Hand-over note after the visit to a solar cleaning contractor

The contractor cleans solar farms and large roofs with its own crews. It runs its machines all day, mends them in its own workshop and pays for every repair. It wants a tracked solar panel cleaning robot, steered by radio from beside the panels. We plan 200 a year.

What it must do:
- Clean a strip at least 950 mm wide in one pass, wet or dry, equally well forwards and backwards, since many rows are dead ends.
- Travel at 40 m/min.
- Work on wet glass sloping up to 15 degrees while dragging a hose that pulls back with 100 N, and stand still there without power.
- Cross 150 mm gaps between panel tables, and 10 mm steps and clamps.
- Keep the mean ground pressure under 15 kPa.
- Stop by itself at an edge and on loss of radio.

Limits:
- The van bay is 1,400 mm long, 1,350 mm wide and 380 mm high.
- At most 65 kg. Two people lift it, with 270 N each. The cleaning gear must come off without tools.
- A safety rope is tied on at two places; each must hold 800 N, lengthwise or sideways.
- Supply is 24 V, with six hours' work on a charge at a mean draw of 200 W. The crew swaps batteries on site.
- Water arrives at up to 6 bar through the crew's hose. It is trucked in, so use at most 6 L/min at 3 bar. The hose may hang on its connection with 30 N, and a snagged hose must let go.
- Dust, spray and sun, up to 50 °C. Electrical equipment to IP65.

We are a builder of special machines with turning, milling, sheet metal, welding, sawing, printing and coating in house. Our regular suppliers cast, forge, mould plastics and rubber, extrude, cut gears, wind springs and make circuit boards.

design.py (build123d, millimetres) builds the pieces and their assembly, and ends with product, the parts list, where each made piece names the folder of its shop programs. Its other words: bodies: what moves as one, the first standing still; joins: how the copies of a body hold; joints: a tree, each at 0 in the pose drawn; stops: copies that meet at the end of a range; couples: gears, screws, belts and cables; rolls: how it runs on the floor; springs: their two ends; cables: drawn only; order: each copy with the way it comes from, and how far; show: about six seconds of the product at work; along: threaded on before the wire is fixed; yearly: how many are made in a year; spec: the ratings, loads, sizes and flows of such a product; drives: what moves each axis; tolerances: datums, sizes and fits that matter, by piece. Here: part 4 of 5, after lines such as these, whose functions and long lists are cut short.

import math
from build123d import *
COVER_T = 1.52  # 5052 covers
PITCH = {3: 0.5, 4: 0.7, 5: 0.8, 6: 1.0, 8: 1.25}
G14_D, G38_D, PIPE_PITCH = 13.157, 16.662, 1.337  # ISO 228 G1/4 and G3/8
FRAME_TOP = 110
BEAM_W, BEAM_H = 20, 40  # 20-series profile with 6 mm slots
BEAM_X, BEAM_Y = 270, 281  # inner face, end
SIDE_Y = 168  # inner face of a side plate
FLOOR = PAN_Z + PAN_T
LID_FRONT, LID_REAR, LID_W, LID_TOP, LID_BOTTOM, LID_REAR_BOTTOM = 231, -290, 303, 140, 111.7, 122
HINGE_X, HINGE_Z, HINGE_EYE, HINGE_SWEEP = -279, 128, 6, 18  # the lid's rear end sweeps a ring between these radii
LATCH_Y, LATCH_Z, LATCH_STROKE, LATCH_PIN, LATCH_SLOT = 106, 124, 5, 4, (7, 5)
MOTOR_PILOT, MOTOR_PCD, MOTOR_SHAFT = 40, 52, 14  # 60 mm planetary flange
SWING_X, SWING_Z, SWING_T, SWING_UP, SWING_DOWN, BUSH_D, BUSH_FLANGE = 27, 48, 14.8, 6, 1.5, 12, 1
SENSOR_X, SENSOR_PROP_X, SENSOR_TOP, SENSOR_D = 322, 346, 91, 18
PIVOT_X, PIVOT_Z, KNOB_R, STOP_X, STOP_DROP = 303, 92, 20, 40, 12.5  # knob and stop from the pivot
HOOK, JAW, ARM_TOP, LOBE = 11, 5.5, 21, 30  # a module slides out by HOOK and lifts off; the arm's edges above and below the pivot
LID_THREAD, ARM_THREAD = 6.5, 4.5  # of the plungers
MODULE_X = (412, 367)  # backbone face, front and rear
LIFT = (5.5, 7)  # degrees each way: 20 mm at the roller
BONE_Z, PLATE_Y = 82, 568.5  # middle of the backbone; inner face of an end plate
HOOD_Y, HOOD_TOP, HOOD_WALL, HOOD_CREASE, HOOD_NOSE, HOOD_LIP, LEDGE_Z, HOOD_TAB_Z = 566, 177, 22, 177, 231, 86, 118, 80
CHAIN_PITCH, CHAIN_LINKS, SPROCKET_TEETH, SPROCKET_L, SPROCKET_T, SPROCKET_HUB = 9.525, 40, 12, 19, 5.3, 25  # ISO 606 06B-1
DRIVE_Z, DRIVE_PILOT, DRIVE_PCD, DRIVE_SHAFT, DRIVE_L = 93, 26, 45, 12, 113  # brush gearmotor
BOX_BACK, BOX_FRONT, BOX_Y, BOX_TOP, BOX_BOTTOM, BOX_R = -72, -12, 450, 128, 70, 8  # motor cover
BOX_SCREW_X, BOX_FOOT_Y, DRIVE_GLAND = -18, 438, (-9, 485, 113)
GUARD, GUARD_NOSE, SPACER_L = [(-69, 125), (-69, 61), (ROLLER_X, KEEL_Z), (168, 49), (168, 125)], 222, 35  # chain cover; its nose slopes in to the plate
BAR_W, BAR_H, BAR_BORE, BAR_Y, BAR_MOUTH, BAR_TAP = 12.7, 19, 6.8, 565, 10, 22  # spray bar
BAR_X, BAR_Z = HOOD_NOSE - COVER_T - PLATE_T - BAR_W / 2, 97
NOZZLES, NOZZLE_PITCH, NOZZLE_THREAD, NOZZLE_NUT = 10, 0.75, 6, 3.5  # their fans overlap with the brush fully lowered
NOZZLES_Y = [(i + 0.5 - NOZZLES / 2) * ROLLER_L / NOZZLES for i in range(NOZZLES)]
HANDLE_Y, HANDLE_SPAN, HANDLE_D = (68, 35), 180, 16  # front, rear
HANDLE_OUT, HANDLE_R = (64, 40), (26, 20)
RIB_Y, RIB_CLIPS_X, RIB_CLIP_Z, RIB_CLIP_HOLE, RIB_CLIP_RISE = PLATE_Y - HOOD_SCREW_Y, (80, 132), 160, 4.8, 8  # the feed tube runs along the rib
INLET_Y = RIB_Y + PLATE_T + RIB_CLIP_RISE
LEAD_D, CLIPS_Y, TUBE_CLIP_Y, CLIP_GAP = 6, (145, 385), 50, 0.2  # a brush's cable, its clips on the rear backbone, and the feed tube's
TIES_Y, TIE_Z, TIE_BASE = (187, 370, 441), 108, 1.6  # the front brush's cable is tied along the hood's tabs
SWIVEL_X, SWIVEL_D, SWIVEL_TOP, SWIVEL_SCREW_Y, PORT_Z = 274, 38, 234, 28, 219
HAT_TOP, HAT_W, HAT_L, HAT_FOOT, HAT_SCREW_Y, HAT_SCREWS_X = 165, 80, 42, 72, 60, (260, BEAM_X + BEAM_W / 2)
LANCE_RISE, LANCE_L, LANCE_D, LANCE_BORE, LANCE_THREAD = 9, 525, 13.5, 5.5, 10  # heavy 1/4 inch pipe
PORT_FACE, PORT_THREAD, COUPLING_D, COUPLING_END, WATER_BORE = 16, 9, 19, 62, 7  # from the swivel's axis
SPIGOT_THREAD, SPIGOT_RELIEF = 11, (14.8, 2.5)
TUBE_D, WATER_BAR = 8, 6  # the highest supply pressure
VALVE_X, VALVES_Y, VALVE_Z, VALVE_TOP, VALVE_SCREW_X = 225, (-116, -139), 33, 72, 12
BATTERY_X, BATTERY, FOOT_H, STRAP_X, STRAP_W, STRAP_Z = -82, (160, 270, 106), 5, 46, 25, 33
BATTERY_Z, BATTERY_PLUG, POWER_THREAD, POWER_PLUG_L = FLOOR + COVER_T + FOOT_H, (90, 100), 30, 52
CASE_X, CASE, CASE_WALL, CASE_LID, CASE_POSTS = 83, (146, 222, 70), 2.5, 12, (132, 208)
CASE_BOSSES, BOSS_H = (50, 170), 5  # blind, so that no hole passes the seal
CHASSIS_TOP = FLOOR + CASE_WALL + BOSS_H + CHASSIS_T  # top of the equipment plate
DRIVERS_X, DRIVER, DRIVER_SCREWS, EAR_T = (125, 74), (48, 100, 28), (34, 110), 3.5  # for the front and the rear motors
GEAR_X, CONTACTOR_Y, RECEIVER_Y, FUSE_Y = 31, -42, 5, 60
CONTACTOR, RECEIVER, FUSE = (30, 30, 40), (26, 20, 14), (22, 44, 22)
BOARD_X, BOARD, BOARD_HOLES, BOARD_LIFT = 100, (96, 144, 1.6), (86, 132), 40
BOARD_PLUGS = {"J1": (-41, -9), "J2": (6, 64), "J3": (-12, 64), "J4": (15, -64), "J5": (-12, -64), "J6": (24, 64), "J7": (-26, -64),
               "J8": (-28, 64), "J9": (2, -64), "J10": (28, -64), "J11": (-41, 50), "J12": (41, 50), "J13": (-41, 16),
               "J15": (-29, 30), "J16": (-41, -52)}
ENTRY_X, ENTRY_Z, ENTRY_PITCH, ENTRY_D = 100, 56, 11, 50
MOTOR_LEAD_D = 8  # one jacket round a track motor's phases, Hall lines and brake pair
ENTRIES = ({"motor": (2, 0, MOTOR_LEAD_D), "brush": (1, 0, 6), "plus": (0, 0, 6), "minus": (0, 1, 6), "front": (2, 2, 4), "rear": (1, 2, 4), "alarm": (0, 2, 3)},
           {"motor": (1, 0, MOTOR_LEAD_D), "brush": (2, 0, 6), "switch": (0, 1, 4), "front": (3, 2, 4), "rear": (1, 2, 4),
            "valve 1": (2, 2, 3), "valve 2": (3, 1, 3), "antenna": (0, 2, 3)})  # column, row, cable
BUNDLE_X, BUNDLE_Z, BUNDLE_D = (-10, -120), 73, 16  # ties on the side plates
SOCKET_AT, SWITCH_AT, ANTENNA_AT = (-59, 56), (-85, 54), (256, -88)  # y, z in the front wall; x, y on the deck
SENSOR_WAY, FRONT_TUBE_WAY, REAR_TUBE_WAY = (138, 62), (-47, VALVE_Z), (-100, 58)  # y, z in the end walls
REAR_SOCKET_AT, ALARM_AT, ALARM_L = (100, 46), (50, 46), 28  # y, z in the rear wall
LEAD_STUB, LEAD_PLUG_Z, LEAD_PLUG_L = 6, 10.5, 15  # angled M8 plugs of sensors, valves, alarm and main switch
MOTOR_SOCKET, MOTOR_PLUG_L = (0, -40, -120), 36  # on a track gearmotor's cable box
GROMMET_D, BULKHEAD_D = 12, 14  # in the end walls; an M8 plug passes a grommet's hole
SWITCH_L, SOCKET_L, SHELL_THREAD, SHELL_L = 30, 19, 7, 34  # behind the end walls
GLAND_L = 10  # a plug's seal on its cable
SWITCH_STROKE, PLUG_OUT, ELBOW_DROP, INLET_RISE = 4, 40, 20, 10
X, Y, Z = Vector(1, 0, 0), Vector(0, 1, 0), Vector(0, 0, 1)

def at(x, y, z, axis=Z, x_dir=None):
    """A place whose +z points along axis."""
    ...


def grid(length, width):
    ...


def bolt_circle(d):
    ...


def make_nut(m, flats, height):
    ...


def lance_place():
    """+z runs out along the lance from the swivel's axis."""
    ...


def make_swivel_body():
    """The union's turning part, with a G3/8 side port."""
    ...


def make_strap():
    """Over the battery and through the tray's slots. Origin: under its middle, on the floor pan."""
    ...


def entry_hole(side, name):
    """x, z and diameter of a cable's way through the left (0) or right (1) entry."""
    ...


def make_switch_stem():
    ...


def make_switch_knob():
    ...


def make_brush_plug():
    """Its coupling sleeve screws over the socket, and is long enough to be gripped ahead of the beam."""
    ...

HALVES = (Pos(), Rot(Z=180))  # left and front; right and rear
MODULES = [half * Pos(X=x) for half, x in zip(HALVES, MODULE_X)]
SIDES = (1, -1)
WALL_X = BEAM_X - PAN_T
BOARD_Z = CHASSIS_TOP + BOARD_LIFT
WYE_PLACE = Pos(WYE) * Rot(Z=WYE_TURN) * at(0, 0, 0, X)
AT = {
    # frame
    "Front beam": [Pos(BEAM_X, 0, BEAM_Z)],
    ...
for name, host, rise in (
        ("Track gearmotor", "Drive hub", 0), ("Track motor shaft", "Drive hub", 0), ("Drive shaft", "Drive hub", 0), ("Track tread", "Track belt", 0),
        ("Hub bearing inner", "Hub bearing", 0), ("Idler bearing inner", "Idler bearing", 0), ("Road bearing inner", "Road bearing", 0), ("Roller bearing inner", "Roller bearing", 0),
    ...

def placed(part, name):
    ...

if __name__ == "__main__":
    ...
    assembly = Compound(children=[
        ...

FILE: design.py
        *placed(make_swivel_body(), "Swivel body"),  # Swivel body
        *placed(make_strap(), "Battery strap"),  # Battery strap
        *placed(make_switch_stem(), "Switch stem"),  # Switch stem
        *placed(make_switch_knob(), "Switch knob"),  # Switch knob
        *placed(make_brush_plug(), "Brush plug"),  # Brush plug
        *placed(make_nut(BULKHEAD_D, 17, 4), "Bulkhead nut"),  # Bulkhead nut
    ])


# ================================================================ pieces
def copies(*names, share=(0, 1)):
    """The copies of these pieces, or the k-th of n equal shares of each."""
    k, n = share
    return [f"{name}-{i + 1}" for name in names for i in range(k * len(AT[name]) // n, (k + 1) * len(AT[name]) // n)]


def thread(male, d, z0, z1, pitch=None, x=0, y=0):
    return {"male": male, "d": d, "pitch": pitch or PITCH[d], "from": [x, y, z0], "to": [x, y, z1]}


def bought(name, material, finish, grams=None, threads=None, **more):
    return {"bought": name, "material": material, "finish": finish, **({"grams": grams} if grams else {}), **({"threads": threads} if threads else {}), **more}


def steel(name, threads=None, **more):
    return bought(name, INOX, "stainless steel", None, threads, **more)


SHEET, BAR, PROFILE, INOX, INOX_BAR, POM = "aluminium 5052-H32", "aluminium 6061-T6", "aluminium 6063-T6", "stainless steel 304", "stainless steel 303", "acetal (POM)"
WHITE, BLUE, BLACK, RUBBER = "#eef0f6 paint", "#1c6ff0 paint", "black plastic", "black rubber"
MADE = {
    (PROFILE, "aluminium"): ["Front beam", "Rear beam", "Backbone", "Spray bar"],
    (BAR, "aluminium"): ["Side rail", "Side plate", "Equipment plate", "Drive hub", "Tension block", "Swing arm", "Bearing block", "Core plug", "Swivel block"],
    (BAR, "black anodised"): ["Drive pulley", "Idler pulley"],
    (SHEET, "aluminium"): ["Floor pan", "Battery tray"],
    (SHEET, WHITE): ["Deck", "Lid", "Corner cover", "Front hood", "Rear hood", "Motor cover", "Chain cover"],
    (SHEET, BLUE): ["Left fender", "Right fender"],
    (INOX, "stainless steel"): ["Hinge plate", "Sensor bracket", "Mount plate", "Swivel bracket", "Lance", "Bogie spring", "Front left arm", "Front right arm",
                                "Rear right arm", "Rear left arm", "Drive plate", "Idle plate", "Hood rib", "Handle bracket", "Lance spigot"],
    (INOX_BAR, "stainless steel"): ["Mount pin", "Drive shaft", "Shaft sleeve", "Idler axle", "Axle clamp", "Road axle", "Drive stub", "Idle stub"],
    (POM, BLACK): ["Road wheel"],
    ("rubber EPDM", RUBBER): ["Squeegee"],
    ("FR4", "green plastic"): ["Control board"],
}
# Screws are A2-70. All but the height, jack and axle clamp screws go in with medium thread lock, and all water threads with pipe sealant.
# Bearings are stainless and sealed on both sides. Clinch nuts in stainless sheet are the hardened kind.
STANDARD = {
    "ISO4762 M5x30": ["Rail screw"], "ISO4762 M5x25": ["Track motor screw", "Brush handle screw"], "ISO4762 M5x10": ["Spring seat screw", "Swivel screw"],
    "ISO4762 M6x30": ["Carry handle screw"], "ISO4762 M6x40": ["Jack screw"], "ISO4017 M5x12": ["Brush motor screw, thread lock"],
    "ISO7089 M5": ["Brush motor washer"], "ISO4762 M8x100": ["Axle clamp screw"], "ISO4762 M4x20": ["Enclosure lid screw"], "ISO7380 M3x6": ["Board screw"],
    "ISO7380 M4x8": ["Cover screw", "Hood screw, thread lock", "Valve screw", "Equipment screw"], "ISO7380 M4x10": ["Equipment plate screw"],
    "ISO7380 M5x6": ["Tab screw, thread lock", "Tray screw"], "ISO7380 M5x8": ["Wall screw", "Pan screw"],
    "ISO7380 M5x10": ["Hinge screw", "Enclosure screw", "Arm screw, thread lock"],
    "ISO7380 M5x12": ["Corner screw", "Swivel bracket screw", "End plate screw, thread lock", "Bearing block screw, thread lock"], "ISO7380 M5x16": ["Mount screw", "Skid screw"],
    "ISO7380 M5x20": ["Side screw", "Tension block screw"], "ISO7380 M5x25": ["Deck screw"], "ISO7380 M5x30": ["Fender screw"],
    "ISO7380 M6x12": ["Shaft end screw, thread lock", "Road end screw"], "ISO7380 M4x25": ["Nose screw"], "ISO4026 M8x8": ["Spray bar plug"],
    "ISO4026 M5x6": ["Sprocket set screw, thread lock"], "ISO4026 M6x35": ["Height screw, nylon patch"], "ISO10511 M4": ["Nose nut"],
    "ISO7040 M5": ["Lid pivot nut", "Skid nut"], "ISO4035 M8": ["Swing pivot nut"], "ISO4035 M8x1": ["Plunger nut"],
    "ISO4035 M12x1": ["Switch nut"], "ISO4035 M16x1": ["Socket nut", "Alarm nut"], "ISO4035 M6x0.75": ["Antenna nut", "Nozzle nut"], "CLINCH M4": ["Cover nut", "Hood nut"],
    "CLINCH M5": ["Fender nut", "Swivel nut", "Tray nut"], "FOOT 20x5": ["Battery pad"],
    "ISO7380 M6x35": ["Handle bracket bolt"], "ISO7380 M6x16": ["Handle bracket screw"], "ISO7089 M6": ["Handle bracket washer"],
    "BEARING 6000": ["Road bearing", "Road bearing inner"], "BEARING 6002": ["Hub bearing", "Hub bearing inner", "Idler bearing", "Idler bearing inner"],
    "BEARING 6202": ["Roller bearing", "Roller bearing inner"],
}
TRACK_MOTOR = "brushless planetary gear motor 24 V 150 W 3000 rpm 20:1 with Hall encoder and 0.5 N m brake, IP65"
BRUSH_MOTOR = "brushless planetary gear motor 24 V 150 W 3000 rpm 10:1 with Hall encoder, IP65"
TRACK, UNION = "timing belt T10 x 1110 x 75 with K10 guide and rubber tread of 35 Shore A", "brass rotary union with G3/8 side port and G1/4 stem, 10 bar"
PLUNGER, SWITCH = "index plunger M8x1 with 4 mm pin and spring", "push-pull main switch and stop button 24 V 6 A, sealed body with M8 socket, IP65"
ARM_PLUNGER = "index plunger M8x1, short thread, with 4 mm pin, spring and rest position"
PACK = "lithium battery pack 25.9 V 52 Ah 80 A with BMS protection, thermistor, sealed socket and webbing handle, IP65"
G14 = lambda male, z0, z1: thread(male, G14_D, z0, z1, PIPE_PITCH)
G38 = lambda male, z0, z1: thread(male, G38_D, z0, z1, PIPE_PITCH)
SLOT_NUT = steel("slot nut M5 for 6 mm slot", [thread(False, 5, -0.4, -5.1)])
LEAD_PLUG = bought("keyed angled cable plug M8, 3 poles, IP67", "PA6", BLACK, 5, [thread(False, 8, 0.5, LEAD_STUB, 1)])
lead_socket = lambda z0, way: thread(True, 8, z0, z0 + way * LEAD_STUB, 1)
BOUGHT = {
    "Wall nut": SLOT_NUT, "Deck nut": SLOT_NUT, "Backbone nut": SLOT_NUT,
    "Shaft washer": steel("washer 6.6 x 22 x 2"), "Idler washer": steel("washer 8.4 x 20 x 2"), "Road washer": steel("washer ISO 7093 6.4 x 18 x 1.6"),
    "Key": steel("parallel key DIN 6885 A 5 x 5 x 16"),
    "Brush motor key": steel("parallel key DIN 6885 A 4 x 4 x 16"),
    "Circlip": steel("circlip DIN 472 32 x 1.2"),
    "Stub circlip": steel("circlip DIN 471 15 x 1"),
    "Bearing shim": steel("shim ring DIN 988 28 x 35 x 1.5"),
    "Spring pin": steel("spring pin ISO 8752 5 x 50"),
    "Mount dowel": steel("spring pin ISO 8752 3 x 16"),
    "Skid": bought("round spacer 5.3 x 20 x 5", POM, BLACK),
    "Lip seal": bought("radial shaft seal 20 x 32 x 7", "rubber NBR", RUBBER),
    "Swing bush": bought("flanged plain bush 10 x 12 x 15", POM, "grey plastic"),
    "Swing pivot": steel("shoulder screw ISO 7379 10 x 16 M8", [thread(True, 8, 0, -13)]),
    "Lid pivot": steel("shoulder screw 6 x 3 M5 x 10", [thread(True, 5, 0, -10)]),
    "Cover spacer": steel("hexagon spacer M4 x 35, male-female", [thread(True, 4, 0, -6), thread(False, 4, SPACER_L, SPACER_L - 10)]),
    "Board spacer": bought("hexagon spacer M3 x 40, male-female", "brass C360", "brass", None, [thread(True, 3, 0, -4), thread(False, 3, BOARD_LIFT, BOARD_LIFT - 10)]),
    "Carry handle": bought("oval bow handle 180", BAR, "aluminium"),
    **{name: bought(f"round bow handle 180 x {out + HANDLE_D // 2}", BAR, "chrome", None, [thread(False, 5, 0, 14, x=s * HANDLE_SPAN / 2) for s in SIDES])
       for name, out in zip(("Brush handle", "Rear brush handle"), HANDLE_OUT)},
    "Plunger": steel(PLUNGER, [thread(True, 8, 0, -LID_THREAD, 1)]),
    "Arm plunger": steel(ARM_PLUNGER, [thread(True, 8, 0, -ARM_THREAD, 1)]),
    "Arm plunger pin": bought(ARM_PLUNGER, INOX, BLACK, 8),
    "Plunger pin": bought(PLUNGER, INOX, BLACK, 8),
    "Lid seal": bought("self-adhesive EPDM foam strip 4 x 2.5", "foam", RUBBER),
    "Track gearmotor": bought(TRACK_MOTOR, BAR, "dark grey paint", 2000, [thread(False, 5, 0, -14, x=x, y=y) for x, y in bolt_circle(MOTOR_PCD)]
                              + [thread(True, 16, MOTOR_SOCKET[2], MOTOR_SOCKET[2] + 10, 1, *MOTOR_SOCKET[:2])]),
    "Track motor plug": bought("keyed cable plug M16, 3 power poles 15 A and 7 signal poles, gland for 8 mm cable, IP67", "brass C360", "nickel", 35, [thread(False, 16, 2, 10, 1)]),
    "Track motor shaft": bought(TRACK_MOTOR, "steel C45", "steel", 100),
    "Brush gearmotor": bought(BRUSH_MOTOR, BAR, "dark grey paint", 1250, [thread(False, 5, 0, -11, x=x, y=y) for x, y in bolt_circle(DRIVE_PCD)]),
    "Brush motor shaft": bought(BRUSH_MOTOR, "steel C45", "steel", 70),
    "Track belt": bought(TRACK, "TPU", "#d5dbd8 plastic", 430),
    "Track tread": bought(TRACK, "rubber NR", RUBBER, 400),
    "Motor sprocket": steel("sprocket 06B-1, 12 teeth, bore 12 with keyway 4 D10 and set screw, hub faced to 19",
                            [{"male": False, "d": 5, "pitch": PITCH[5], "from": [0, SPROCKET_HUB / 2, 6], "to": [0, DRIVE_SHAFT / 2, 6]}]),
    "Roller sprocket": steel("sprocket 06B-1, 12 teeth, bore 15 with keyway 5 D10, hub faced to 19"),
    "Chain": steel("roller chain 06B-1, 40 links"),
    "Brush roller": bought("roller brush 130 x 1100, soft nylon bristles on an aluminium tube 50 x 2.5, ends bored 46 H8", "PA6", BLACK, 1820),
    "Swivel": bought(UNION, "brass C360", "nickel", None, [G14(False, -14, -3)]),
    "Swivel body": bought(UNION, "brass C360", "brass", None, [{**G38(False, 0, 0), **{
        end: [*(Pos(-SWIVEL_X, 0, -HAT_TOP) * lance_place() * Pos(Z=z)).position] for end, z in (("from", PORT_FACE), ("to", PORT_FACE - PORT_THREAD - 1))}}]),
    "Lance coupling": steel("quick coupling G3/8", [G38(True, PORT_FACE, PORT_FACE - PORT_THREAD), G38(False, COUPLING_END, COUPLING_END - SPIGOT_THREAD - 1)]),
    "Hose coupler": bought("breakaway hose quick coupler G1/4, parts at 120 N, with 100 mesh strainer", "brass C360", "brass", None, [G14(False, 0, LANCE_THREAD)]),
    "Swivel elbow": bought("push-in elbow G1/4 for 8 mm tube", "brass C360", "nickel", None, [G14(True, 0, -8)]),
    "Spray bar elbow": bought("push-in elbow M6x0.75 for 8 mm tube", "brass C360", "nickel", None, [thread(True, 6, 0, -NOZZLE_THREAD, NOZZLE_PITCH)]),
    "Nozzle": steel("flat fan nozzle 110 degrees, 0.26 L/min at 3 bar, M6x0.75", [thread(True, 6, NOZZLE_NUT, -NOZZLE_THREAD, NOZZLE_PITCH)]),
    "Bulkhead": bought("push-in bulkhead union M14x1 for 8 mm tube", "brass C360", "nickel", None, [thread(True, BULKHEAD_D, 0, 12, 1)]),
    "Bulkhead nut": bought("bulkhead nut M14x1", "brass C360", "nickel", None, [thread(False, BULKHEAD_D, 0, 4, 1)]),
    "Y fitting": bought("push-in Y fitting for 8 mm tube", "PP", "#aab6b2 plastic"),
    "Water valve": bought("solenoid water valve 24 V 5 W, push-in 8 mm, M4 brass inserts, IP65", "PA6", BLACK, 110,
                          [thread(False, 4, 0, 7, x=s * VALVE_SCREW_X) for s in SIDES] + [lead_socket(VALVE_TOP - FLOOR, 1)]),
    "Valve plug": LEAD_PLUG, "Sensor plug": LEAD_PLUG, "Alarm plug": LEAD_PLUG, "Switch plug": LEAD_PLUG,
    "Tube grommet": bought("grommet 8 x 12", "rubber EPDM", RUBBER),
    "Cable grommet": bought("slit grommet 4 x 12", "rubber EPDM", RUBBER),
    "Cable clip": bought("snap-in cable clip for 6 mm cable and 6 mm slot", "PA6", BLACK),
    "Tube clip": bought("snap-in clip for 8 mm tube and 6 mm slot", "PA6", BLACK),
    "Rib clip": bought("snap-in clip for 8 mm tube and 4.8 mm hole", "PA6", BLACK),
    "Cable tie": bought("cable tie with self-adhesive base 12 x 12", "PA6", "light grey plastic"),
    "Bundle tie": bought("cable tie with self-adhesive base 20 x 20", "PA6", "light grey plastic"),
    "Battery": bought(PACK, "ABS", "dark grey plastic", 7880, [{"male": True, "d": POWER_THREAD, "pitch": 2, **{
        end: [-BATTERY[0] / 2 - out, BATTERY_PLUG[0], BATTERY_PLUG[1] - BATTERY_Z] for end, out in (("from", 12), ("to", 0))}}]),
    "Battery handle": bought(PACK, "fabric", BLACK, 20),
    "Battery plug": bought("keyed cable plug with threaded ring, 2 poles 80 A, two-hole gland, IP67", "PA6", BLACK, 70, [thread(False, POWER_THREAD, 2, 12, 2)]),
    "Battery strap": bought("hook-and-loop strap 25 mm", "fabric", BLACK),
    "Enclosure": bought("die-cast enclosure 222 x 146 x 83, IP66", "aluminium A380", "grey paint", None,
                        [thread(False, m, a, b, x=x, y=y) for m, a, b, size in ((4, CASE[2], CASE[2] - 12, CASE_POSTS), (5, 0, 10, CASE_POSTS),
                                                                                (4, CASE_WALL + BOSS_H, CASE_WALL + BOSS_H - 6, CASE_BOSSES)) for x, y in grid(*size)]),
    "Enclosure gasket": bought("enclosure gasket 222 x 146", "silicone", RUBBER),
    "Enclosure lid": bought("enclosure lid 222 x 146", "aluminium A380", "grey paint"),
    "Left cable entry": bought("split multi-hole cable gland M50, 7 ways, IP66", "PA6", BLACK, None, [thread(True, ENTRY_D, 0, -9, 1.5)]),
    "Right cable entry": bought("split multi-hole cable gland M50, 8 ways, IP66", "PA6", BLACK, None, [thread(True, ENTRY_D, 0, -9, 1.5)]),
    "Cable entry nut": bought("gland nut M50x1.5", "PA6", BLACK, None, [thread(False, ENTRY_D, 0, 5, 1.5)]),
    "Motor driver": bought("two-channel brushless motor driver 24 V 2 x 15 A, RS-485, isolated 24 V enable input", BAR, "black paint", 220),
    "Contactor": bought("contactor 24 V 80 A, coil 2 W", "PA6", BLACK, 70),
    "Radio receiver": bought("radio receiver 2.4 GHz 5 V, serial output", "ABS", BLACK, 15),
    "Fuse holder": bought("fuse holder with an 80 A main fuse, a 3 A control fuse and a 2 A precharge fuse", "PA6", BLACK, 45),
    "Edge sensor": bought("ultrasonic sensor M18x1, 30 to 300 mm, 24 V 0.5 W, NPN, IP67", "brass C360", "nickel", 45, [thread(True, SENSOR_D, -1, -43, 1), lead_socket(0, 1)]),
    "Sensor nut": steel("sensor nut M18x1", [thread(False, SENSOR_D, 0, 4, 1)]),
    "Main switch": bought(SWITCH, "brass C360", "nickel", 70, [thread(True, 12, 0, 11, 1), lead_socket(-SWITCH_L, -1)]),
    "Switch stem": steel(SWITCH, [thread(True, 6, 18, 26)]),
    "Switch knob": bought("stop button knob 22 M6", "PA6", BLACK, None, [thread(False, 6, 18, 26)]),
    "Brush socket": bought("keyed panel socket M16, 3 power poles 15 A and 5 signal poles, IP67", "brass C360", "nickel", 20, [thread(True, 16, 0, -SOCKET_L, 1), thread(True, 16, 3, 10, 1)]),
    "Socket shell": bought("back shell M16x1 with seal and gland for 6 mm cable, IP67", "brass C360", "nickel", None, [thread(False, 16, 0, SHELL_THREAD, 1)]),
    "Brush plug": bought("keyed cable plug M16, 3 power poles 15 A and 5 signal poles, IP67", "brass C360", "nickel", 30, [thread(False, 16, 3, 10, 1)]),
    "Alarm": bought("panel buzzer with flashing lamp 24 V 0.5 W, M16x1, IP65", "PC", "red plastic", 15, [thread(True, 16, 0, -15, 1), lead_socket(-ALARM_L, -1)]),
    "Antenna": bought("stub antenna 2.4 GHz with bulkhead and moulded-on lead, IP67", "brass C360", "brass", None, [thread(True, 6, 0, -9, 0.75)]),
}
PIECES = {name: {"folder": name.lower().replace(" ", "_"), "material": material, "finish": finish} for (material, finish), names in MADE.items() for name in names}
PIECES |= {name: {"bought": size, **({} if size[:4] in ("BEAR", "FOOT") else {"material": INOX, "finish": "stainless steel"})} for size, names in STANDARD.items() for name in names}
PIECES |= BOUGHT
PIECES["Spray bar"]["threads"] = [thread(False, 6, -BAR_H / 2, -BAR_BORE / 2, NOZZLE_PITCH, y=y) for y in NOZZLES_Y]
PIECES["Lance"]["threads"] = [G14(True, LANCE_L, LANCE_L - LANCE_THREAD)]
PIECES["Lance spigot"]["threads"] = [G38(True, -SPIGOT_THREAD, -SPIGOT_RELIEF[1])]

# ================================================================ motion
TRACKS, ENDS = ("left", "right"), ("front", "rear")
BODIES, JOINTS, COUPLES, STOPS, SPRINGS, DRIVES, JOINS = {"chassis": []}, [], [], [], [], [], []


def joint(name, on, members, place, axis=None, kind="hinge", **more):
    """A body on a joint of the same name, about or along the z of place."""
    BODIES[name] = members
    JOINTS.append({"name": name, "type": kind, "on": on, "moves": name, "at": [*place.position], "axis": [*(axis or place.z_axis.direction)], **more})


def join(first, second, how):
    """Each copy of first to its share of second's."""
    JOINS.extend([a, second[i * len(second) // len(first)], how] for i, a in enumerate(first))


SHAFT_END = ("Shaft sleeve", "Key", "Shaft washer", "Shaft end screw, thread lock")
for k, side in enumerate(TRACKS):
    half, n = (k, 2), k + 1
    joint(f"{side} track", "chassis", copies("Track motor shaft", "Drive shaft", "Hub bearing inner", "Drive pulley", share=half) + copies(*SHAFT_END, share=(k, 4)), AT["Drive pulley"][k], Y)
    DRIVES.append({"joint": f"{side} track", "by": copies("Track gearmotor", "Track motor shaft", share=half), "rated": 8.5, "peak": 16, "speed": 900, "brake": True})
    joint(f"{side} idler", "chassis", copies("Idler pulley", "Idler bearing", share=half), AT["Idler pulley"][k], Y)
    COUPLES.append({"follows": f"{side} idler", "drive": f"{side} track", "between": copies("Idler pulley", "Drive pulley", share=half), "belt": f"Track belt-{n}"})
    for i in (2 * k, 2 * k + 1):
        arm, wheel, quarter = f"swing arm {i + 1}", f"road wheel {i + 1}", (i, 4)
        joint(arm, "chassis", copies("Swing arm", "Swing bush", "Spring seat screw", "Road axle", "Road bearing inner", "Road washer", "Road end screw", share=quarter),
              AT["Swing arm"][i], range=[-SWING_DOWN, SWING_UP])
        STOPS += [{"joint": arm, "at": angle, "between": [f"Road axle-{i + 1}", f"Side plate-{n}"]} for angle in (-SWING_DOWN, SWING_UP)]
        joint(wheel, arm, copies("Road wheel", "Road bearing", share=quarter), AT["Road wheel"][i], Y)
        COUPLES.append({"follows": wheel, "drive": f"{side} track", "between": [f"Road wheel-{i + 1}", f"Drive pulley-{n}"], "belt": f"Track belt-{n}"})
    SPRINGS.append({"copy": f"Bogie spring-{n}", **{end: [f"swing arm {i + 1}", [*AT["Spring seat screw"][i].position]] for end, i in (("from", 2 * k + 1), ("to", 2 * k))}})

ARMS = (["Front left arm-1", "Front right arm-1"], ["Rear right arm-1", "Rear left arm-1"])
HOODS, HANDLES = ("Front hood-1", "Rear hood-1"), ("Brush handle-1", "Rear brush handle-1")
BACK_OFF, COMES_OUT = 5.5 * 360, 31 * 360  # a height screw's turns: clear of its pin at the lowest setting, and out of its tab
CLIPS = (copies("Cable tie"), copies("Cable clip"))


def plunger(name, on, piece, i):
    pair = [f"{piece} pin-{i + 1}", f"{piece}-{i + 1}"]
    joint(name, on, pair[:1], AT[piece][i], kind="slide", range=[0, LATCH_STROKE], holds_by=pair)
    STOPS.extend({"joint": name, "at": travel, "between": pair} for travel in (0, LATCH_STROKE))


# A module floats: it rests by its weight on its two height screws, a panel's frame under the brush lifts it, and it falls back.
# With both plungers pulled to their rest position and its plug and tube off, it slides out by HOOK and lifts off its pins, without a tool.
for k, end in enumerate(ENDS):
    half, n, lift = (k, 2), k + 1, f"{end} lift"
    screws = [f"height screw {2 * k + i}" for i in (1, 2)]
    joint(lift, "chassis", [*ARMS[k], HOODS[k], HANDLES[k], *CLIPS[k]] + copies(
        "Arm plunger", "Arm screw, thread lock", "Backbone", "Backbone nut", "Squeegee", "Brush handle screw", "Bearing shim", "Drive plate", "Idle plate", "End plate screw, thread lock", "Bearing block",
        "Bearing block screw, thread lock", "Roller bearing", "Brush gearmotor", "Brush motor washer", "Brush motor screw, thread lock", "Chain",
        "Cover nut", "Hood nut", "Cover spacer", "Chain cover", "Cover screw", "Motor cover", "Skid", "Skid screw", "Skid nut", "Tube clip", "Rib clip", "Nozzle nut",
        "Hood rib", "Hood screw, thread lock", "Nose screw", "Nose nut", "Tab screw, thread lock", "Spray bar", "Spray bar plug", "Nozzle", "Spray bar elbow", share=half),
          HALVES[k] * at(PIVOT_X, 0, PIVOT_Z, -Y), range=[-LIFT[k], LIFT[k]], after=dict.fromkeys(screws, BACK_OFF), holds_by="load")
    STOPS += [{"joint": lift, "at": s * LIFT[k], "between": [ARMS[k][0], f"Mount pin-{4 * k + 2}"]} for s in SIDES]
    tilt = math.radians(LIFT[k])
    run_in = -math.floor((STOP_X * math.sin(tilt) - STOP_DROP * (1 - math.cos(tilt))) / PITCH[6] * 360)
    for i, screw in zip((2 * k, 2 * k + 1), screws):
        joint(screw, lift, [f"Height screw, nylon patch-{i + 1}"], AT["Height screw, nylon patch"][i], kind="screw", pitch=PITCH[6], range=[run_in, COMES_OUT], after={lift: LIFT[k]}, comes_out=True)
        STOPS.append({"joint": screw, "at": run_in, "between": [f"Height screw, nylon patch-{i + 1}", f"Mount pin-{2 * i + 2}"]})
        plunger(f"arm plunger {i + 1}", lift, "Arm plunger", i)
    joint(f"{end} brush motor", lift, copies("Brush motor shaft", "Brush motor key", "Motor sprocket", "Sprocket set screw, thread lock", share=half), AT["Brush motor shaft"][k])
    DRIVES.append({"joint": f"{end} brush motor", "by": copies("Brush gearmotor", "Brush motor shaft", share=half), "rated": 4.1, "peak": 8, "speed": 1800, "brake": False})
    joint(f"{end} brush", lift, copies("Brush roller", "Core plug", "Drive stub", "Idle stub", "Stub circlip", "Spring pin", "Roller bearing inner", "Roller sprocket", share=half)
          + copies(*SHAFT_END, share=(k + 2, 4)), AT["Brush roller"][k])
    COUPLES.append({"follows": f"{end} brush", "drive": f"{end} brush motor", "between": copies("Roller sprocket", "Motor sprocket", share=half), "belt": f"Chain-{n}"})

joint("swivel", "chassis", copies("Swivel body", "Lance coupling", "Lance spigot", "Lance", "Hose coupler"), AT["Swivel"][0])
HOOD_EDGE = Vector(-MODULE_X[1] - HOOD_WALL - 2 * COVER_T - HINGE_X, HOOD_TOP - 2 * COVER_T - HINGE_Z)  # the open lid lies on this bend of the rear hood
LID_OPENS = round(math.degrees(math.atan2(HOOD_EDGE.Y, HOOD_EDGE.X) - math.asin((LID_TOP - HINGE_Z + 2 * COVER_T) / HOOD_EDGE.length)), 1)
joint("lid", "chassis", copies("Lid", "Plunger", "Plunger nut"), at(HINGE_X, 0, HINGE_Z, -Y), range=[0, LID_OPENS],
      after={"swivel": 180, "plunger 1": LATCH_STROKE, "plunger 2": LATCH_STROKE}, holds_by=["Plunger pin-1", "Deck-1"])
STOPS += [{"joint": "lid", "at": 0, "between": ["Lid-1", "Lid seal-1"]}, {"joint": "lid", "at": LID_OPENS, "between": ["Lid-1", "Rear hood-1"]}]
for i in (0, 1):
    plunger(f"plunger {i + 1}", "lid", "Plunger", i)
joint("main switch", "chassis", copies("Switch stem", "Switch knob"), AT["Main switch"][0], kind="slide", range=[-SWITCH_STROKE, 0], holds_by=["Switch stem-1", "Main switch-1"])
STOPS += [{"joint": "main switch", "at": travel, "between": ["Switch stem-1", "Main switch-1"]} for travel in (-SWITCH_STROKE, 0)]

for first, second, how in (
        ("Hub bearing inner", "Drive shaft", "press"), ("Lip seal", "Drive hub", "press"), ("Circlip", "Drive hub", "snap"),
        ("Idler bearing", "Idler pulley", "press"), ("Road bearing", "Road wheel", "press"), ("Road axle", "Swing arm", "press"), ("Swing bush", "Swing arm", "press"),
        ("Core plug", "Brush roller", "glue"), ("Spring pin", "Core plug", "press"), ("Lance", "Lance spigot", "weld"), ("Cover nut", "Drive plate", "press"),
        ("Swivel nut", "Swivel bracket", "press"), ("Tray nut", "Battery tray", "press"), ("Battery pad", "Battery tray", "glue"), ("Lid seal", "Side rail", "glue"),
        ("Mount pin", "Mount plate", "press"), ("Mount dowel", "Mount plate", "press"), ("Battery strap", "Battery", "tie"), ("Tube grommet", "Floor pan", "snap"), ("Cable grommet", "Floor pan", "snap"),
        ("Stub circlip", "Idle stub", "snap"), ("Tube clip", "Backbone", "snap"), ("Rib clip", "Hood rib", "snap"), ("Bundle tie", "Side plate", "glue")):
    join(copies(first), copies(second), how)
join(copies("Fender nut"), copies("Left fender", "Right fender"), "press")
join(copies("Cable clip"), ["Backbone-2"], "snap")
join(copies("Cable tie"), [HOODS[0], HOODS[0], "Motor cover-1"], "glue")
join(copies("Hood nut"), [plate for k in (0, 1) for plate in copies("Idle plate", "Hood rib", "Drive plate", share=(k, 2))], "press")
STUBS = [stub for k in (0, 1) for stub in copies("Drive stub", "Idle stub", share=(k, 2))]
join(STUBS, copies("Core plug"), "press")
join(copies("Roller bearing inner"), STUBS, "press")
join(copies("Key", "Brush motor key"), copies("Drive shaft", "Drive stub", "Brush motor shaft"), "press")


# ================================================================ order of assembly
def put(members, way, travel):
    return [{"put": members, "from": [*way], "travel": travel}]


def fit(name, share=(0, 1), travel=30, way=Z, rings=()):
    """Puts copies in along way, as each of them lies; those that come from one side go in one step."""
    steps = {}
    for copy in copies(name, share=share):
        number = copy.split("-")[-1]
        side = tuple(round(v, 4) + 0.0 for v in (Rot(*AT[name][int(number) - 1].orientation) * Pos(way)).position)
        steps.setdefault(side, []).extend(f"{piece}-{number}" for piece in (name, *rings))
    return [step for side, members in steps.items() for step in put(members, side, travel)]


def group(name, steps, way, travel):
    """Built aside, then put in."""
    return [{"group": name, "steps": steps}] + put([f"@{name}"], way, travel)


def start(*members):
    return [{"put": list(members)}]


def lay(members, how):
    """An endless belt is slipped over the slackened idler, and a chain closed by its link; both are called wound"""
    return [{"put": members, "in_place": how}]


def beam_steps(k):
    steps = start(("Front beam-1", "Rear beam-1")[k])
    for name, share in [("Wall nut", (k, 2))] + [("Deck nut", (0, 1))] * (k == 0):
        for copy, s in zip(copies(name, share=share), SIDES):
            steps += put([copy], Y * s * SIDES[k], BEAM_Y)
    return steps


def corner_steps(i):
    one, out = (i, 4), Vector(AT["Corner cover"][i].position.X, 0).normalized()
    sensor = start(f"Sensor bracket-{i + 1}") + fit("Edge sensor", one, 50) + fit("Sensor nut", one, 40) + fit("Sensor plug", one)
    mount = start(f"Mount plate-{i + 1}") + fit("Mount pin", one, way=-Z)
    return (put([f"Corner cover-{i + 1}"], out, 30) + group(f"sensor {i + 1}", sensor, -Z, 45) + fit("Corner screw", one)
            + group(f"mount {i + 1}", mount, AT["Mount pin"][2 * i].z_axis.direction, 30) + fit("Mount screw", one) + fit("Mount dowel", one))


def wheel_steps(wheel, bearing, share):
    k, n = share
    return (start(*copies(wheel, share=share)) + fit(bearing, (2 * k, 2 * n), 20, -Z, [f"{bearing} inner"]) + fit(bearing, (2 * k + 1, 2 * n), 20, Z, [f"{bearing} inner"]))


def side_steps(k):
    half, out, n = (k, 2), Y * SIDES[k], k + 1
    drive = (start(f"Drive hub-{n}") + fit("Hub bearing", half, rings=["Hub bearing inner"]) + fit("Circlip", half) + fit("Drive shaft", half, 110, -Z)
             + fit("Lip seal", half, 40) + fit("Shaft sleeve", (k, 4), 40) + fit("Key", (k, 4), 30, X) + fit("Track gearmotor", half, 50, -Z, ["Track motor shaft"]))
    arms = [start(f"Swing arm-{i + 1}") + fit("Swing bush", (i, 4), 30, -Z) + fit("Road axle", (i, 4)) + fit("Spring seat screw", (i, 4)) for i in (2 * k, 2 * k + 1)]
    bogie = arms[0] + fit("Bogie spring", half, 30, -Z) + group(f"second arm {n}", arms[1], -X * SIDES[k], 30)
    return (start(f"Side plate-{n}") + group(f"track drive {n}", drive, -out, 110) + fit("Track motor screw", half)
            + fit("Tension block", half) + fit("Tension block screw", half) + fit("Axle clamp", half) + fit("Jack screw", half, 45) + fit("Bundle tie", half)
            + group(f"bogie {n}", bogie, out, 30) + fit("Swing pivot", half, 40) + fit("Swing pivot nut", half))


def track_steps(k):
    half, out, n = (k, 2), Y * SIDES[k], k + 1
    fender = start(("Left fender-1", "Right fender-1")[k]) + fit("Fender nut", half) + fit("Handle bracket", half, 50, -Z) + fit("Carry handle", half) + fit("Carry handle screw", half, 70)
    steps = fit("Side screw", half) + group(f"fender {n}", fender, Z, 50) + fit("Handle bracket washer", half) + fit("Handle bracket bolt", half, 40) + fit("Handle bracket screw", half, 60)
    steps += fit("Fender screw", half, 40) + fit("Drive pulley", half, 90) + fit("Shaft washer", (k, 4)) + fit("Shaft end screw, thread lock", (k, 4))
    steps += fit("Idler axle", half) + group(f"idler {n}", wheel_steps("Idler pulley", "Idler bearing", half), out, 90) + fit("Idler washer", half) + fit("Axle clamp screw", half, 110)
    for i in (2 * k, 2 * k + 1):
        steps += group(f"road wheel {i + 1}", wheel_steps("Road wheel", "Road bearing", (i, 4)), out, 90)
    return steps + fit("Road washer", half) + fit("Road end screw", half) + lay(copies("Track belt", "Track tread", share=half), "wound")


def electric_steps():
    """The finished leads are laid into the split entries and plugged to the drivers before the board goes on."""
    box = start("Enclosure-1") + fit("Left cable entry") + fit("Right cable entry") + fit("Cable entry nut") + fit("Equipment plate", travel=80)
    box += fit("Equipment plate screw", travel=80)
    tray = start("Battery tray-1") + fit("Tray nut") + fit("Battery pad", way=-Z)
    steps = group("electrics box", box, Z, 110) + fit("Enclosure screw")
    for name in ("Motor driver", "Contactor", "Radio receiver", "Fuse holder", "Equipment screw", "Board spacer", "Control board", "Board screw", "Enclosure gasket", "Enclosure lid", "Enclosure lid screw"):
        steps += fit(name, travel=100)
    return steps + group("tray", tray, Z, 110) + fit("Tray screw") + fit("Battery", travel=110, rings=["Battery handle"]) + lay(["Battery strap-1"], "tied") + fit("Battery plug")


def top_steps():
    deck = start("Deck-1") + fit("Swivel block", way=-Z) + fit("Antenna") + fit("Antenna nut")
    lid = start("Lid-1") + fit("Plunger", rings=["Plunger pin"]) + fit("Plunger nut")
    swivel = (start("Swivel bracket-1") + fit("Swivel nut") + fit("Swivel", rings=["Swivel body"]) + fit("Swivel screw", travel=80) + fit("Swivel elbow", travel=20))
    return (group("deck", deck, Z, 30) + fit("Deck screw", travel=80) + fit("Track motor plug", travel=15) + put(copies("Hinge plate"), Z, 40) + fit("Hinge screw") + fit("Lid seal")
            + electric_steps() + [{"group": "lid", "steps": lid}, {"put": ["@lid"], "path": [[3, 0, 0], [0, 0, 60]]}] + fit("Lid pivot")
            + [{"put": [nut], "path": [[0, -15 * s, 0], [0, 0, -12], [-20, 0, 0], [0, 0, 60]]} for nut, s in zip(copies("Lid pivot nut"), SIDES)]
            + group("swivel", swivel, Z, 40) + fit("Swivel bracket screw") + fit("Lance coupling")
            + group("lance", start("Lance spigot-1") + fit("Lance"), lance_place().z_axis.direction, 30) + fit("Hose coupler") + fit("Y fitting", way=-Z))

def module_steps(k):
    half, out, side, n = (k, 2), X * SIDES[k], Y * SIDES[k], k + 1
    drive_end, idle_end = (2 * k, 4), (2 * k + 1, 4)
    steps = start(f"Backbone-{n}")
    for nut in copies("Backbone nut", share=half):
        steps += put([nut], side, 2 * PLATE_Y)
    steps += put([f"Squeegee-{n}"], side, 2 * PLATE_Y + 10) + fit("Cable clip") * (k == 1) + fit("Tube clip", half)
    steps += put([HANDLES[k]], -out, 30) + fit("Brush handle screw", half, 40)
    bearing = lambda share, way: fit("Roller bearing", share, 40, way, ["Roller bearing inner"])
    skid = lambda share: fit("Skid screw", share) + fit("Skid", share) + fit("Skid nut", share)
    drive = (start(f"Drive plate-{n}") + fit("Cover nut", half, 10) + fit("Hood nut", (3 * k + 2, 6), 10) + skid(drive_end)
             + fit("Brush gearmotor", half, 50, -Z, ["Brush motor shaft"]) + fit("Brush motor washer", half) + fit("Brush motor screw, thread lock", half))
    roller = start(f"Brush roller-{n}")
    for i, stub, way in ((2 * k, "Drive stub", side), (2 * k + 1, "Idle stub", -side)):
        roller += group(f"stub {i + 1}", start(f"Core plug-{i + 1}") + fit(stub, half, 40), way, 40)
    block = start(f"Bearing block-{2 * k + 1}") + fit("Bearing shim", half, way=-Z) + bearing(drive_end, Z)
    roller += fit("Spring pin", half, 100) + group(f"drive bearing {n}", block, side, 50) + bearing(idle_end, -Z) + fit("Stub circlip", half)
    bar = start(f"Spray bar-{n}") + fit("Spray bar plug", half) + fit("Spray bar elbow", half)
    for i in range(NOZZLES * k, NOZZLES * n):
        bar += group(f"nozzle {i + 1}", start(f"Nozzle-{i + 1}") + fit("Nozzle nut", (i, 2 * NOZZLES), way=-Z), -Z, 30)
    rib = start(f"Hood rib-{n}") + fit("Hood nut", (3 * k + 1, 6), 10) + fit("Rib clip", half)
    idle = (start(f"Idle plate-{n}") + fit("Hood nut", (3 * k, 6), 10) + skid(idle_end)
            + fit("Bearing block", idle_end, way=-Z) + fit("Bearing block screw, thread lock", idle_end))
    steps += group(f"drive end {n}", drive, side, 130) + fit("End plate screw, thread lock", drive_end) + group(f"roller {n}", roller, -side, 60)
    steps += fit("Bearing block screw, thread lock", drive_end) + group(f"idle end {n}", idle, -side, 40) + fit("End plate screw, thread lock", idle_end)
    steps += fit("Shaft sleeve", (k + 2, 4), 40) + fit("Key", (k + 2, 4), 20, X) + fit("Roller sprocket", half) + fit("Shaft washer", (k + 2, 4)) + fit("Shaft end screw, thread lock", (k + 2, 4))
    steps += fit("Brush motor key", half, 20, X) + fit("Motor sprocket", half)
    steps += fit("Sprocket set screw, thread lock", half) + lay([f"Chain-{n}"], "wound") + fit("Cover spacer", half) + fit("Chain cover", half, 45, -Z)
    steps += group(f"spray bar {n}", bar + group(f"rib {n}", rib, -out, 30), Z, 110)
    steps += put([HOODS[k]], Z, 110) + fit("Hood screw, thread lock", half) + fit("Nose screw", half)
    steps += [{"put": copies("Nose nut", share=half), "path": [[*(out * -15)], [0, 0, -80]]}] + fit("Motor cover", half, 80) + fit("Cover screw", half) + fit("Tab screw, thread lock", half)
    steps += fit("Cable tie") * (k == 0) + put(ARMS[k], -out, 30) + fit("Arm screw, thread lock", half)
    return ([{"group": f"{ENDS[k]} module", "steps": steps}, {"put": [f"@{ENDS[k]} module"], "path": [[*(out * HOOK)], [0, 0, 80]]}]
            + fit("Height screw, nylon patch", half, 40) + fit("Arm plunger", half, rings=["Arm plunger pin"]) + fit("Brush plug", half, (40, 15)[k]))


ORDER = (start("Floor pan-1") + fit("Tube grommet") + fit("Cable grommet") + fit("Bulkhead", travel=80, way=-Z) + fit("Bulkhead nut") + fit("Brush socket") + fit("Socket nut", travel=80) + fit("Socket shell")
         + fit("Main switch", travel=80, way=-Z, rings=["Switch stem"]) + fit("Switch nut") + fit("Switch knob") + fit("Switch plug")
         + fit("Alarm", travel=40) + fit("Alarm nut", travel=80) + fit("Alarm plug") + fit("Water valve", travel=80) + fit("Valve screw") + fit("Valve plug"))
for k in (0, 1):
    ORDER += group(f"{ENDS[k]} beam", beam_steps(k), X * SIDES[k], 30)
ORDER += fit("Wall screw")
for k in (0, 1):
    ORDER += group(f"{TRACKS[k]} side", side_steps(k), Y * SIDES[k], 200)
for i in range(4):
    ORDER += corner_steps(i)
ORDER += fit("Pan screw") + fit("Side rail") + fit("Rail screw", travel=40) + track_steps(0) + track_steps(1) + top_steps() + module_steps(0) + module_steps(1)

# ================================================================ cables and tubes
def cable(d, finish, *route):
    """route: corners, each on the body last named. They are rounded to 3.5 d, or 40 more beyond the beams, where their neighbours allow."""
    body, bodies, corners = "chassis", [], []
    for item in route:
        if isinstance(item, str):
            body = item
        else:
            bodies.append(body)
            corners.append(Vector(item))
    legs = [b - a for a, b in zip(corners, corners[1:])]
    turns = [0] + [math.tan(math.radians(a.get_angle(b)) / 2) for a, b in zip(legs, legs[1:])] + [0]
    room = [0.98 * leg.length / (a + b + 1e-9) for leg, a, b in zip(legs, turns, turns[1:])]
    through = [(bodies[0], corners[0], legs[0])]
    for i in range(1, len(legs)):
        cut = min(room[i - 1], room[i], 3.5 * d + (40 if abs(corners[i].X) > BEAM_X else 0)) * turns[i]
        if cut > 0.1:
            through += [(bodies[i], corners[i] - legs[i - 1].normalized() * cut, legs[i - 1]), (bodies[i], corners[i] + legs[i].normalized() * cut, legs[i])]
    through.append((bodies[-1], corners[-1], legs[-1]))
    return {"d": d, "finish": finish, "through": [[body, [*point], [*way.normalized()]] for body, point, way in through]}


def entry(side, name, y):
    """The point at y from the middle on a cable's line through the left (0) or right (1) entry."""
    x, z, _ = entry_hole(side, name)
    return x, SIDES[side] * y, z


def plug(name, z=BOARD_Z + BOARD[2]):
    x, y = BOARD_PLUGS[name]
    return BOARD_X + x, y, z


def to_board(side, name, socket):
    """From an entry up under the enclosure's lid and down onto a plug of the board; the middle row loops inside the upper."""
    inside = ENTRY_PITCH * (2 - ENTRIES[side][name][1])
    rise = entry(side, name, RISER_Y - inside)
    return rise, (*rise[:2], LOOP_Z - inside), plug(socket, LOOP_Z - inside), plug(socket)


def turned(k, *corners):
    """Corners in the front left quarter, or turned half round."""
    return [(x * SIDES[k], y * SIDES[k], z) for x, y, z in corners]


def from_plug(name, i, out=0):
    """The point where a lead leaves an angled plug, or one further out on its line."""
    return (AT[name][i] * Pos(LEAD_PLUG_L + out, 0, LEAD_PLUG_Z)).position


def from_motor(k, out):
    return (AT["Track motor plug"][k] * Pos(Z=MOTOR_PLUG_L + out)).position


def sensor_drop(k, s):
    """From a sensor down inside its cover, along under the beam, and in through the end wall."""
    (y, z), i = SENSOR_WAY, 2 * k + SIDES.index(s)
    bend = from_plug("Sensor plug", i, 14)
    return [from_plug("Sensor plug", i), bend, (bend.X, bend.Y, z), *turned(k, (284, s * 216, z), (284, s * y, z), (BEAM_X + 1, s * y, z), (253, s * y, z))]


def bundle(side, dy, dz):
    """A cable's place in the bundle that runs rearward through the ties of a side; dy counts outward."""
    y = SIDES[side] * (SIDE_Y - TIE_BASE - BUNDLE_D / 2 + dy)
    return [(BUNDLE_X[0] + 12, y, BUNDLE_Z + dz), (BUNDLE_X[1] - 12, y, BUNDLE_Z + dz)]


def rearward(side, name, dy, dz):
    """From an entry out to its place in the bundle, and along it."""
    lane = bundle(side, dy, dz)
    return [entry(side, name, abs(lane[0][1])), *lane]


def in_module(k, *corners):
    return [f"{ENDS[k]} lift", *[(MODULES[k] * Pos(corner)).position for corner in corners]]


def to_spray_bar(k):
    """Through the clip on the backbone, up behind the roller, and over it through the clips on the hood's rib."""
    port = BAR_Z + BAR_H / 2 + INLET_RISE
    return in_module(k, (BEAM_W / 2, 70, TUBE_Z), (BEAM_W / 2, INLET_Y, TUBE_Z), (44, INLET_Y, 121.5), (49, INLET_Y, RIB_CLIP_Z), (RIB_CLIPS_X[1] + 4, INLET_Y, RIB_CLIP_Z),
                     (152, INLET_Y, RIB_CLIP_Z), (184, INLET_Y, port), (BAR_X - 20, INLET_Y, port), (BAR_X - 8, INLET_Y, port))


def on_wye(x, z):
    return (WYE_PLACE * Pos(x, 0, z)).position


RISER_Y, LOOP_Z, TERMINAL_Z = 90, 98, CHASSIS_TOP + DRIVER[2] + 4
RED, TUBE = "red rubber", "#9fb0ab plastic"
DRIVER_END, SOCKET_END_X, PLUG_END = DRIVER[1] / 2, BEAM_X - SOCKET_L, BATTERY_X - BATTERY[0] / 2 - POWER_PLUG_L + GLAND_L
ELBOW_Z, FUSE_TOP, CONTACTOR_TOP = HAT_TOP - 14 - ELBOW_DROP, CHASSIS_TOP + FUSE[2], CHASSIS_TOP + CONTACTOR[2]
LEAD_Z, TUBE_Z = [BONE_Z + BEAM_H / 2 + d / 2 + CLIP_GAP for d in (LEAD_D, TUBE_D)]
TIE_X = -COVER_T - TIE_BASE - LEAD_D / 2
# Supply rails
#   24 V, 80 A: battery, sealed plug, 80 A fuse, contactor and both drivers, in 10 mm2 wire. All loads at their peak together draw 62 A.
#   24 V, 3 A: from the fuse holder's input through its 3 A fuse to the board (J1), out to the main switch and back (J16), and only then to the
#     board's parts, its outputs and the sensors; minus from the drivers.
#     The switch is the stop button. It cuts the drives in two ways that need no program: the contactor drops, and the drivers lose their
#     hard-wired enable, which stops them even behind a welded contact. The brakes close too.
#     The board also drops all three on the remote's stop and on loss of radio; at an edge it stops and brakes the tracks.
#   Precharge, 1.3 A at most: from the board (J15) through 22 ohms and the 2 A fuse to the contactor's load side, whose voltage the board reads.
#     A load side that is live at the start means a welded contact, and one that doesn't rise a short: the alarm sounds and nothing is enabled.
#     The contactor closes within 3 V of the battery, and opens after the enable has dropped.
#   5 V, 1 A: the board's converter.
# Loads
#   Track motors, 15 A peak each: left on driver 1, right on driver 2. One 8 mm cable each, with the Hall lines and the brake's pair, 0.3 A,
#     which runs on from the driver's terminals to J6 and J7.
#   Brush motors, 15 A peak each, with Hall lines: front on driver 1, rear on driver 2, 6 mm cables through the panel sockets and their back shells.
#   Edge sensors: J2 to J5. Contactor coil: J8. Water valves: J9, J10. Receiver: J11. Drivers' RS-485 and enable: J12. Buzzer and lamp: J13.
CABLES = [
    # supply
    cable(6, RED, (GEAR_X + FUSE[0] / 2, 72, 45), entry(0, "plus", 72), *rearward(0, "plus", -3.1, -1.8), (-156, 155, 72), (-194, 136, 91), (-238, 132, 96), (-238, 90, 96), (PLUG_END, 90, 96)),
    cable(6, RUBBER, (76, -26, TERMINAL_Z), (76, 68, TERMINAL_Z), entry(0, "minus", 92), *rearward(0, "minus", 0, 3.6), (-154, 158, 78), (-190, 136, 99), (-238, 132, 104), (-238, 90, 104), (PLUG_END, 90, 104)),
    cable(6, RED, (27, 45, FUSE_TOP), (27, 45, 92), (27, -48, 92), (27, -48, CONTACTOR_TOP)),
    cable(6, RED, (GEAR_X + CONTACTOR[0] / 2, -43, TERMINAL_Z), (DRIVERS_X[1] - 7, -43, TERMINAL_Z)),
    *[cable(6, finish, (DRIVERS_X[1] + 7, y, TERMINAL_Z), (DRIVERS_X[0] - 7, y, TERMINAL_Z)) for finish, y in ((RED, -43), (RUBBER, -31))],
    # control supply, stop button, precharge and the contactor's coil
    cable(3, RED, (33, 72, FUSE_TOP), (33, 72, 90), (33, BOARD_PLUGS["J1"][1], 90), plug("J1", 90), plug("J1")),
    cable(3, RUBBER, (DRIVERS_X[1] - 7, -28, TERMINAL_Z), (49, -23, TERMINAL_Z), (43, -25, 96), (BOARD_X - 41, -12, 96), (BOARD_X - 41, -12, BOARD_Z + BOARD[2])),
    cable(4, RUBBER, from_plug("Switch plug", 0), from_plug("Switch plug", 0, 38), (180, -134, 109), (entry_hole(1, "switch")[0], -134, 109), entry(1, "switch", 134), *to_board(1, "switch", "J16")),
    cable(3, RED, plug("J15"), plug("J15", 85), (39, 62, 85), (39, 62, FUSE_TOP)),
    cable(3, RED, (33, 52, FUSE_TOP), (33, 52, 83), (33, -44, 83), (33, -44, CONTACTOR_TOP)),
    cable(3, RUBBER, (42, -32, CONTACTOR_TOP), (42, -32, 84), (78, -10, 84), plug("J8", 84), plug("J8")),
    # motors and brakes
    cable(MOTOR_LEAD_D, RUBBER, from_motor(0, -GLAND_L), from_motor(0, 64), entry(0, "motor", 148), entry(0, "motor", DRIVER_END)),
    cable(MOTOR_LEAD_D, RUBBER, entry(1, "motor", DRIVER_END), *rearward(1, "motor", 0, -3), (-166, -157, 73), from_motor(1, 40), from_motor(1, -GLAND_L)),
    cable(3, RUBBER, (112, DRIVER_END, 45), (112, 84, 45), (112, 84, 92), plug("J6", 92), plug("J6")),
    cable(3, RUBBER, (88, -DRIVER_END, 45), (88, -76, 45), (91, -76, 92), plug("J7", 92), plug("J7")),
    cable(6, RUBBER, entry(1, "brush", DRIVER_END), entry(1, "brush", 146), (176, -146, 62), (176, SOCKET_AT[0], SOCKET_AT[1]), (SOCKET_END_X, *SOCKET_AT)),
    cable(6, RUBBER, entry(0, "brush", DRIVER_END), *rearward(0, "brush", 3.1, -1.8), (-152, 161, 64), (-176, 146, 60), (-200, 128, 54), (-200, *REAR_SOCKET_AT), (-SOCKET_END_X, *REAR_SOCKET_AT)),
    cable(LEAD_D, RUBBER, (BEAM_X + PLUG_OUT, *SOCKET_AT), (322, *SOCKET_AT), (352, -70, 46), (390, -70, 46), *in_module(
        0, (-16, -36, 84), (-24, 12, 94), (-13, 52, 62), (-13, 104, 62), (-14, 150, TIE_Z), (TIE_X, TIES_Y[0] - 12, TIE_Z), (TIE_X, 260, TIE_Z), (-8.5, 295, TIE_Z), (-8.5, 338, TIE_Z),
        (TIE_X, TIES_Y[1] - 10, TIE_Z), (TIE_X, TIES_Y[2] + 9, TIE_Z), (DRIVE_GLAND[0], 466, DRIVE_GLAND[2]), DRIVE_GLAND)),
    cable(LEAD_D, RUBBER, (-BEAM_X - PLUG_OUT, *REAR_SOCKET_AT), (-345, *REAR_SOCKET_AT), *in_module(
        1, (-18, -30, 50), (-14, 50, 62), (-10, 82, 82), (-5, 110, LEAD_Z),
        (BEAM_W / 2, CLIPS_Y[0] - 16, LEAD_Z), (BEAM_W / 2, BOX_Y + 6, LEAD_Z), (DRIVE_GLAND[0], 474, DRIVE_GLAND[2]), DRIVE_GLAND)),
    # sensors, valves, alarm and radio
    cable(4, RUBBER, *sensor_drop(0, 1), (240, 144, 104), (150, 140, 104), entry(0, "front", 140), *to_board(0, "front", "J2")),
    cable(4, RUBBER, *sensor_drop(1, -1), (-236, 152, 76), (-200, 163, 77), *rearward(0, "rear", 5, 2.9)[::-1], *to_board(0, "rear", "J3")),
    cable(4, RUBBER, *sensor_drop(0, -1), (240, -156, 82), (170, -156, 82), entry(1, "front", 156), *to_board(1, "front", "J4")),
    cable(4, RUBBER, *sensor_drop(1, 1), (-244, -158, 87), (-205, -164, 88), (-170, -163, 86), *rearward(1, "rear", 3, 3)[::-1], *to_board(1, "rear", "J5")),
    cable(3, RUBBER, from_plug("Valve plug", 0), from_plug("Valve plug", 0, 30), (150, -128, 84), entry(1, "valve 1", 128), *to_board(1, "valve 1", "J9")),
    cable(3, RUBBER, from_plug("Valve plug", 1), from_plug("Valve plug", 1, 30), entry(1, "valve 2", 134), *to_board(1, "valve 2", "J10")),
    cable(3, RUBBER, from_plug("Alarm plug", 0), from_plug("Alarm plug", 0, 13), (-210, 115, 74), (-168, 142, 75), *rearward(0, "alarm", -4.5, 2.6)[::-1], *to_board(0, "alarm", "J13")),
    cable(3, RUBBER, (*ANTENNA_AT, FRAME_TOP - 9), (*ANTENNA_AT, 90), (215, -104, 96), (165, -127, 100), (entry_hole(1, "antenna")[0], -127, 100), entry(1, "antenna", 127), entry(1, "antenna", 92),
          (20, -92, 76), (20, RECEIVER_Y, 76), (22, RECEIVER_Y, CHASSIS_TOP + RECEIVER[2])),
    cable(3, RUBBER, (38, RECEIVER_Y, CHASSIS_TOP + RECEIVER[2]), (38, RECEIVER_Y, 90), plug("J11", 90), plug("J11")),
    cable(4, RUBBER, plug("J12"), plug("J12", 90), (134, 82, 90), (134, 82, 48), (134, DRIVER_END, 48)),
    cable(4, RUBBER, (120, DRIVER_END, 53), (120, 66, 53), (86, 66, 53), (86, DRIVER_END, 53)),
    # water: swivel, Y fitting, a valve for each brush, the bulkheads where the modules are unplugged, spray bars
    cable(TUBE_D, TUBE, (SWIVEL_X + 8, 0, ELBOW_Z), (SWIVEL_X + 18, 0, ELBOW_Z), (312, 0, ELBOW_Z), (324, -34, 80), on_wye(0, -46), on_wye(0, -20), on_wye(0, -9)),
    *[cable(TUBE_D, TUBE, on_wye(x, 9), on_wye(x, 20), on_wye(x, reach), (BEAM_X, y, VALVE_Z), (VALVE_X + 20, y, VALVE_Z)) for x, reach, y in ((-7.25, 32, VALVES_Y[0]), (7.25, 50, VALVES_Y[1]))],
    cable(TUBE_D, TUBE, (VALVE_X - 20, VALVES_Y[0], VALVE_Z), (164, VALVES_Y[0], VALVE_Z), (164, *FRONT_TUBE_WAY), (WALL_X, *FRONT_TUBE_WAY)),
    cable(TUBE_D, TUBE, (WALL_X + 12, *FRONT_TUBE_WAY), (WALL_X + 22, *FRONT_TUBE_WAY), (300, *FRONT_TUBE_WAY), (398, -8, 36),
          *in_module(0, (-6, 50, 40), (-6, 126, 46), (-6, 126, TUBE_Z + 0.5), (-6, 92, TUBE_Z + 0.5)), *to_spray_bar(0)),
    cable(TUBE_D, TUBE, (VALVE_X - 20, VALVES_Y[1], VALVE_Z), (140, VALVES_Y[1], VALVE_Z), (100, -152, 30), (-90, -152, 30), (-138, -147, 62), (-166, -139, 112),
          (-236, -110, 120), (-231, *REAR_TUBE_WAY), (10 - WALL_X, *REAR_TUBE_WAY), (-WALL_X, *REAR_TUBE_WAY)),
    cable(TUBE_D, TUBE, (-WALL_X - 12, *REAR_TUBE_WAY), (-314, *REAR_TUBE_WAY), (-322, -162, 54), *in_module(1, (-22, 148, 92), (-16, 112, TUBE_Z + 0.5)), *to_spray_bar(1)),
]
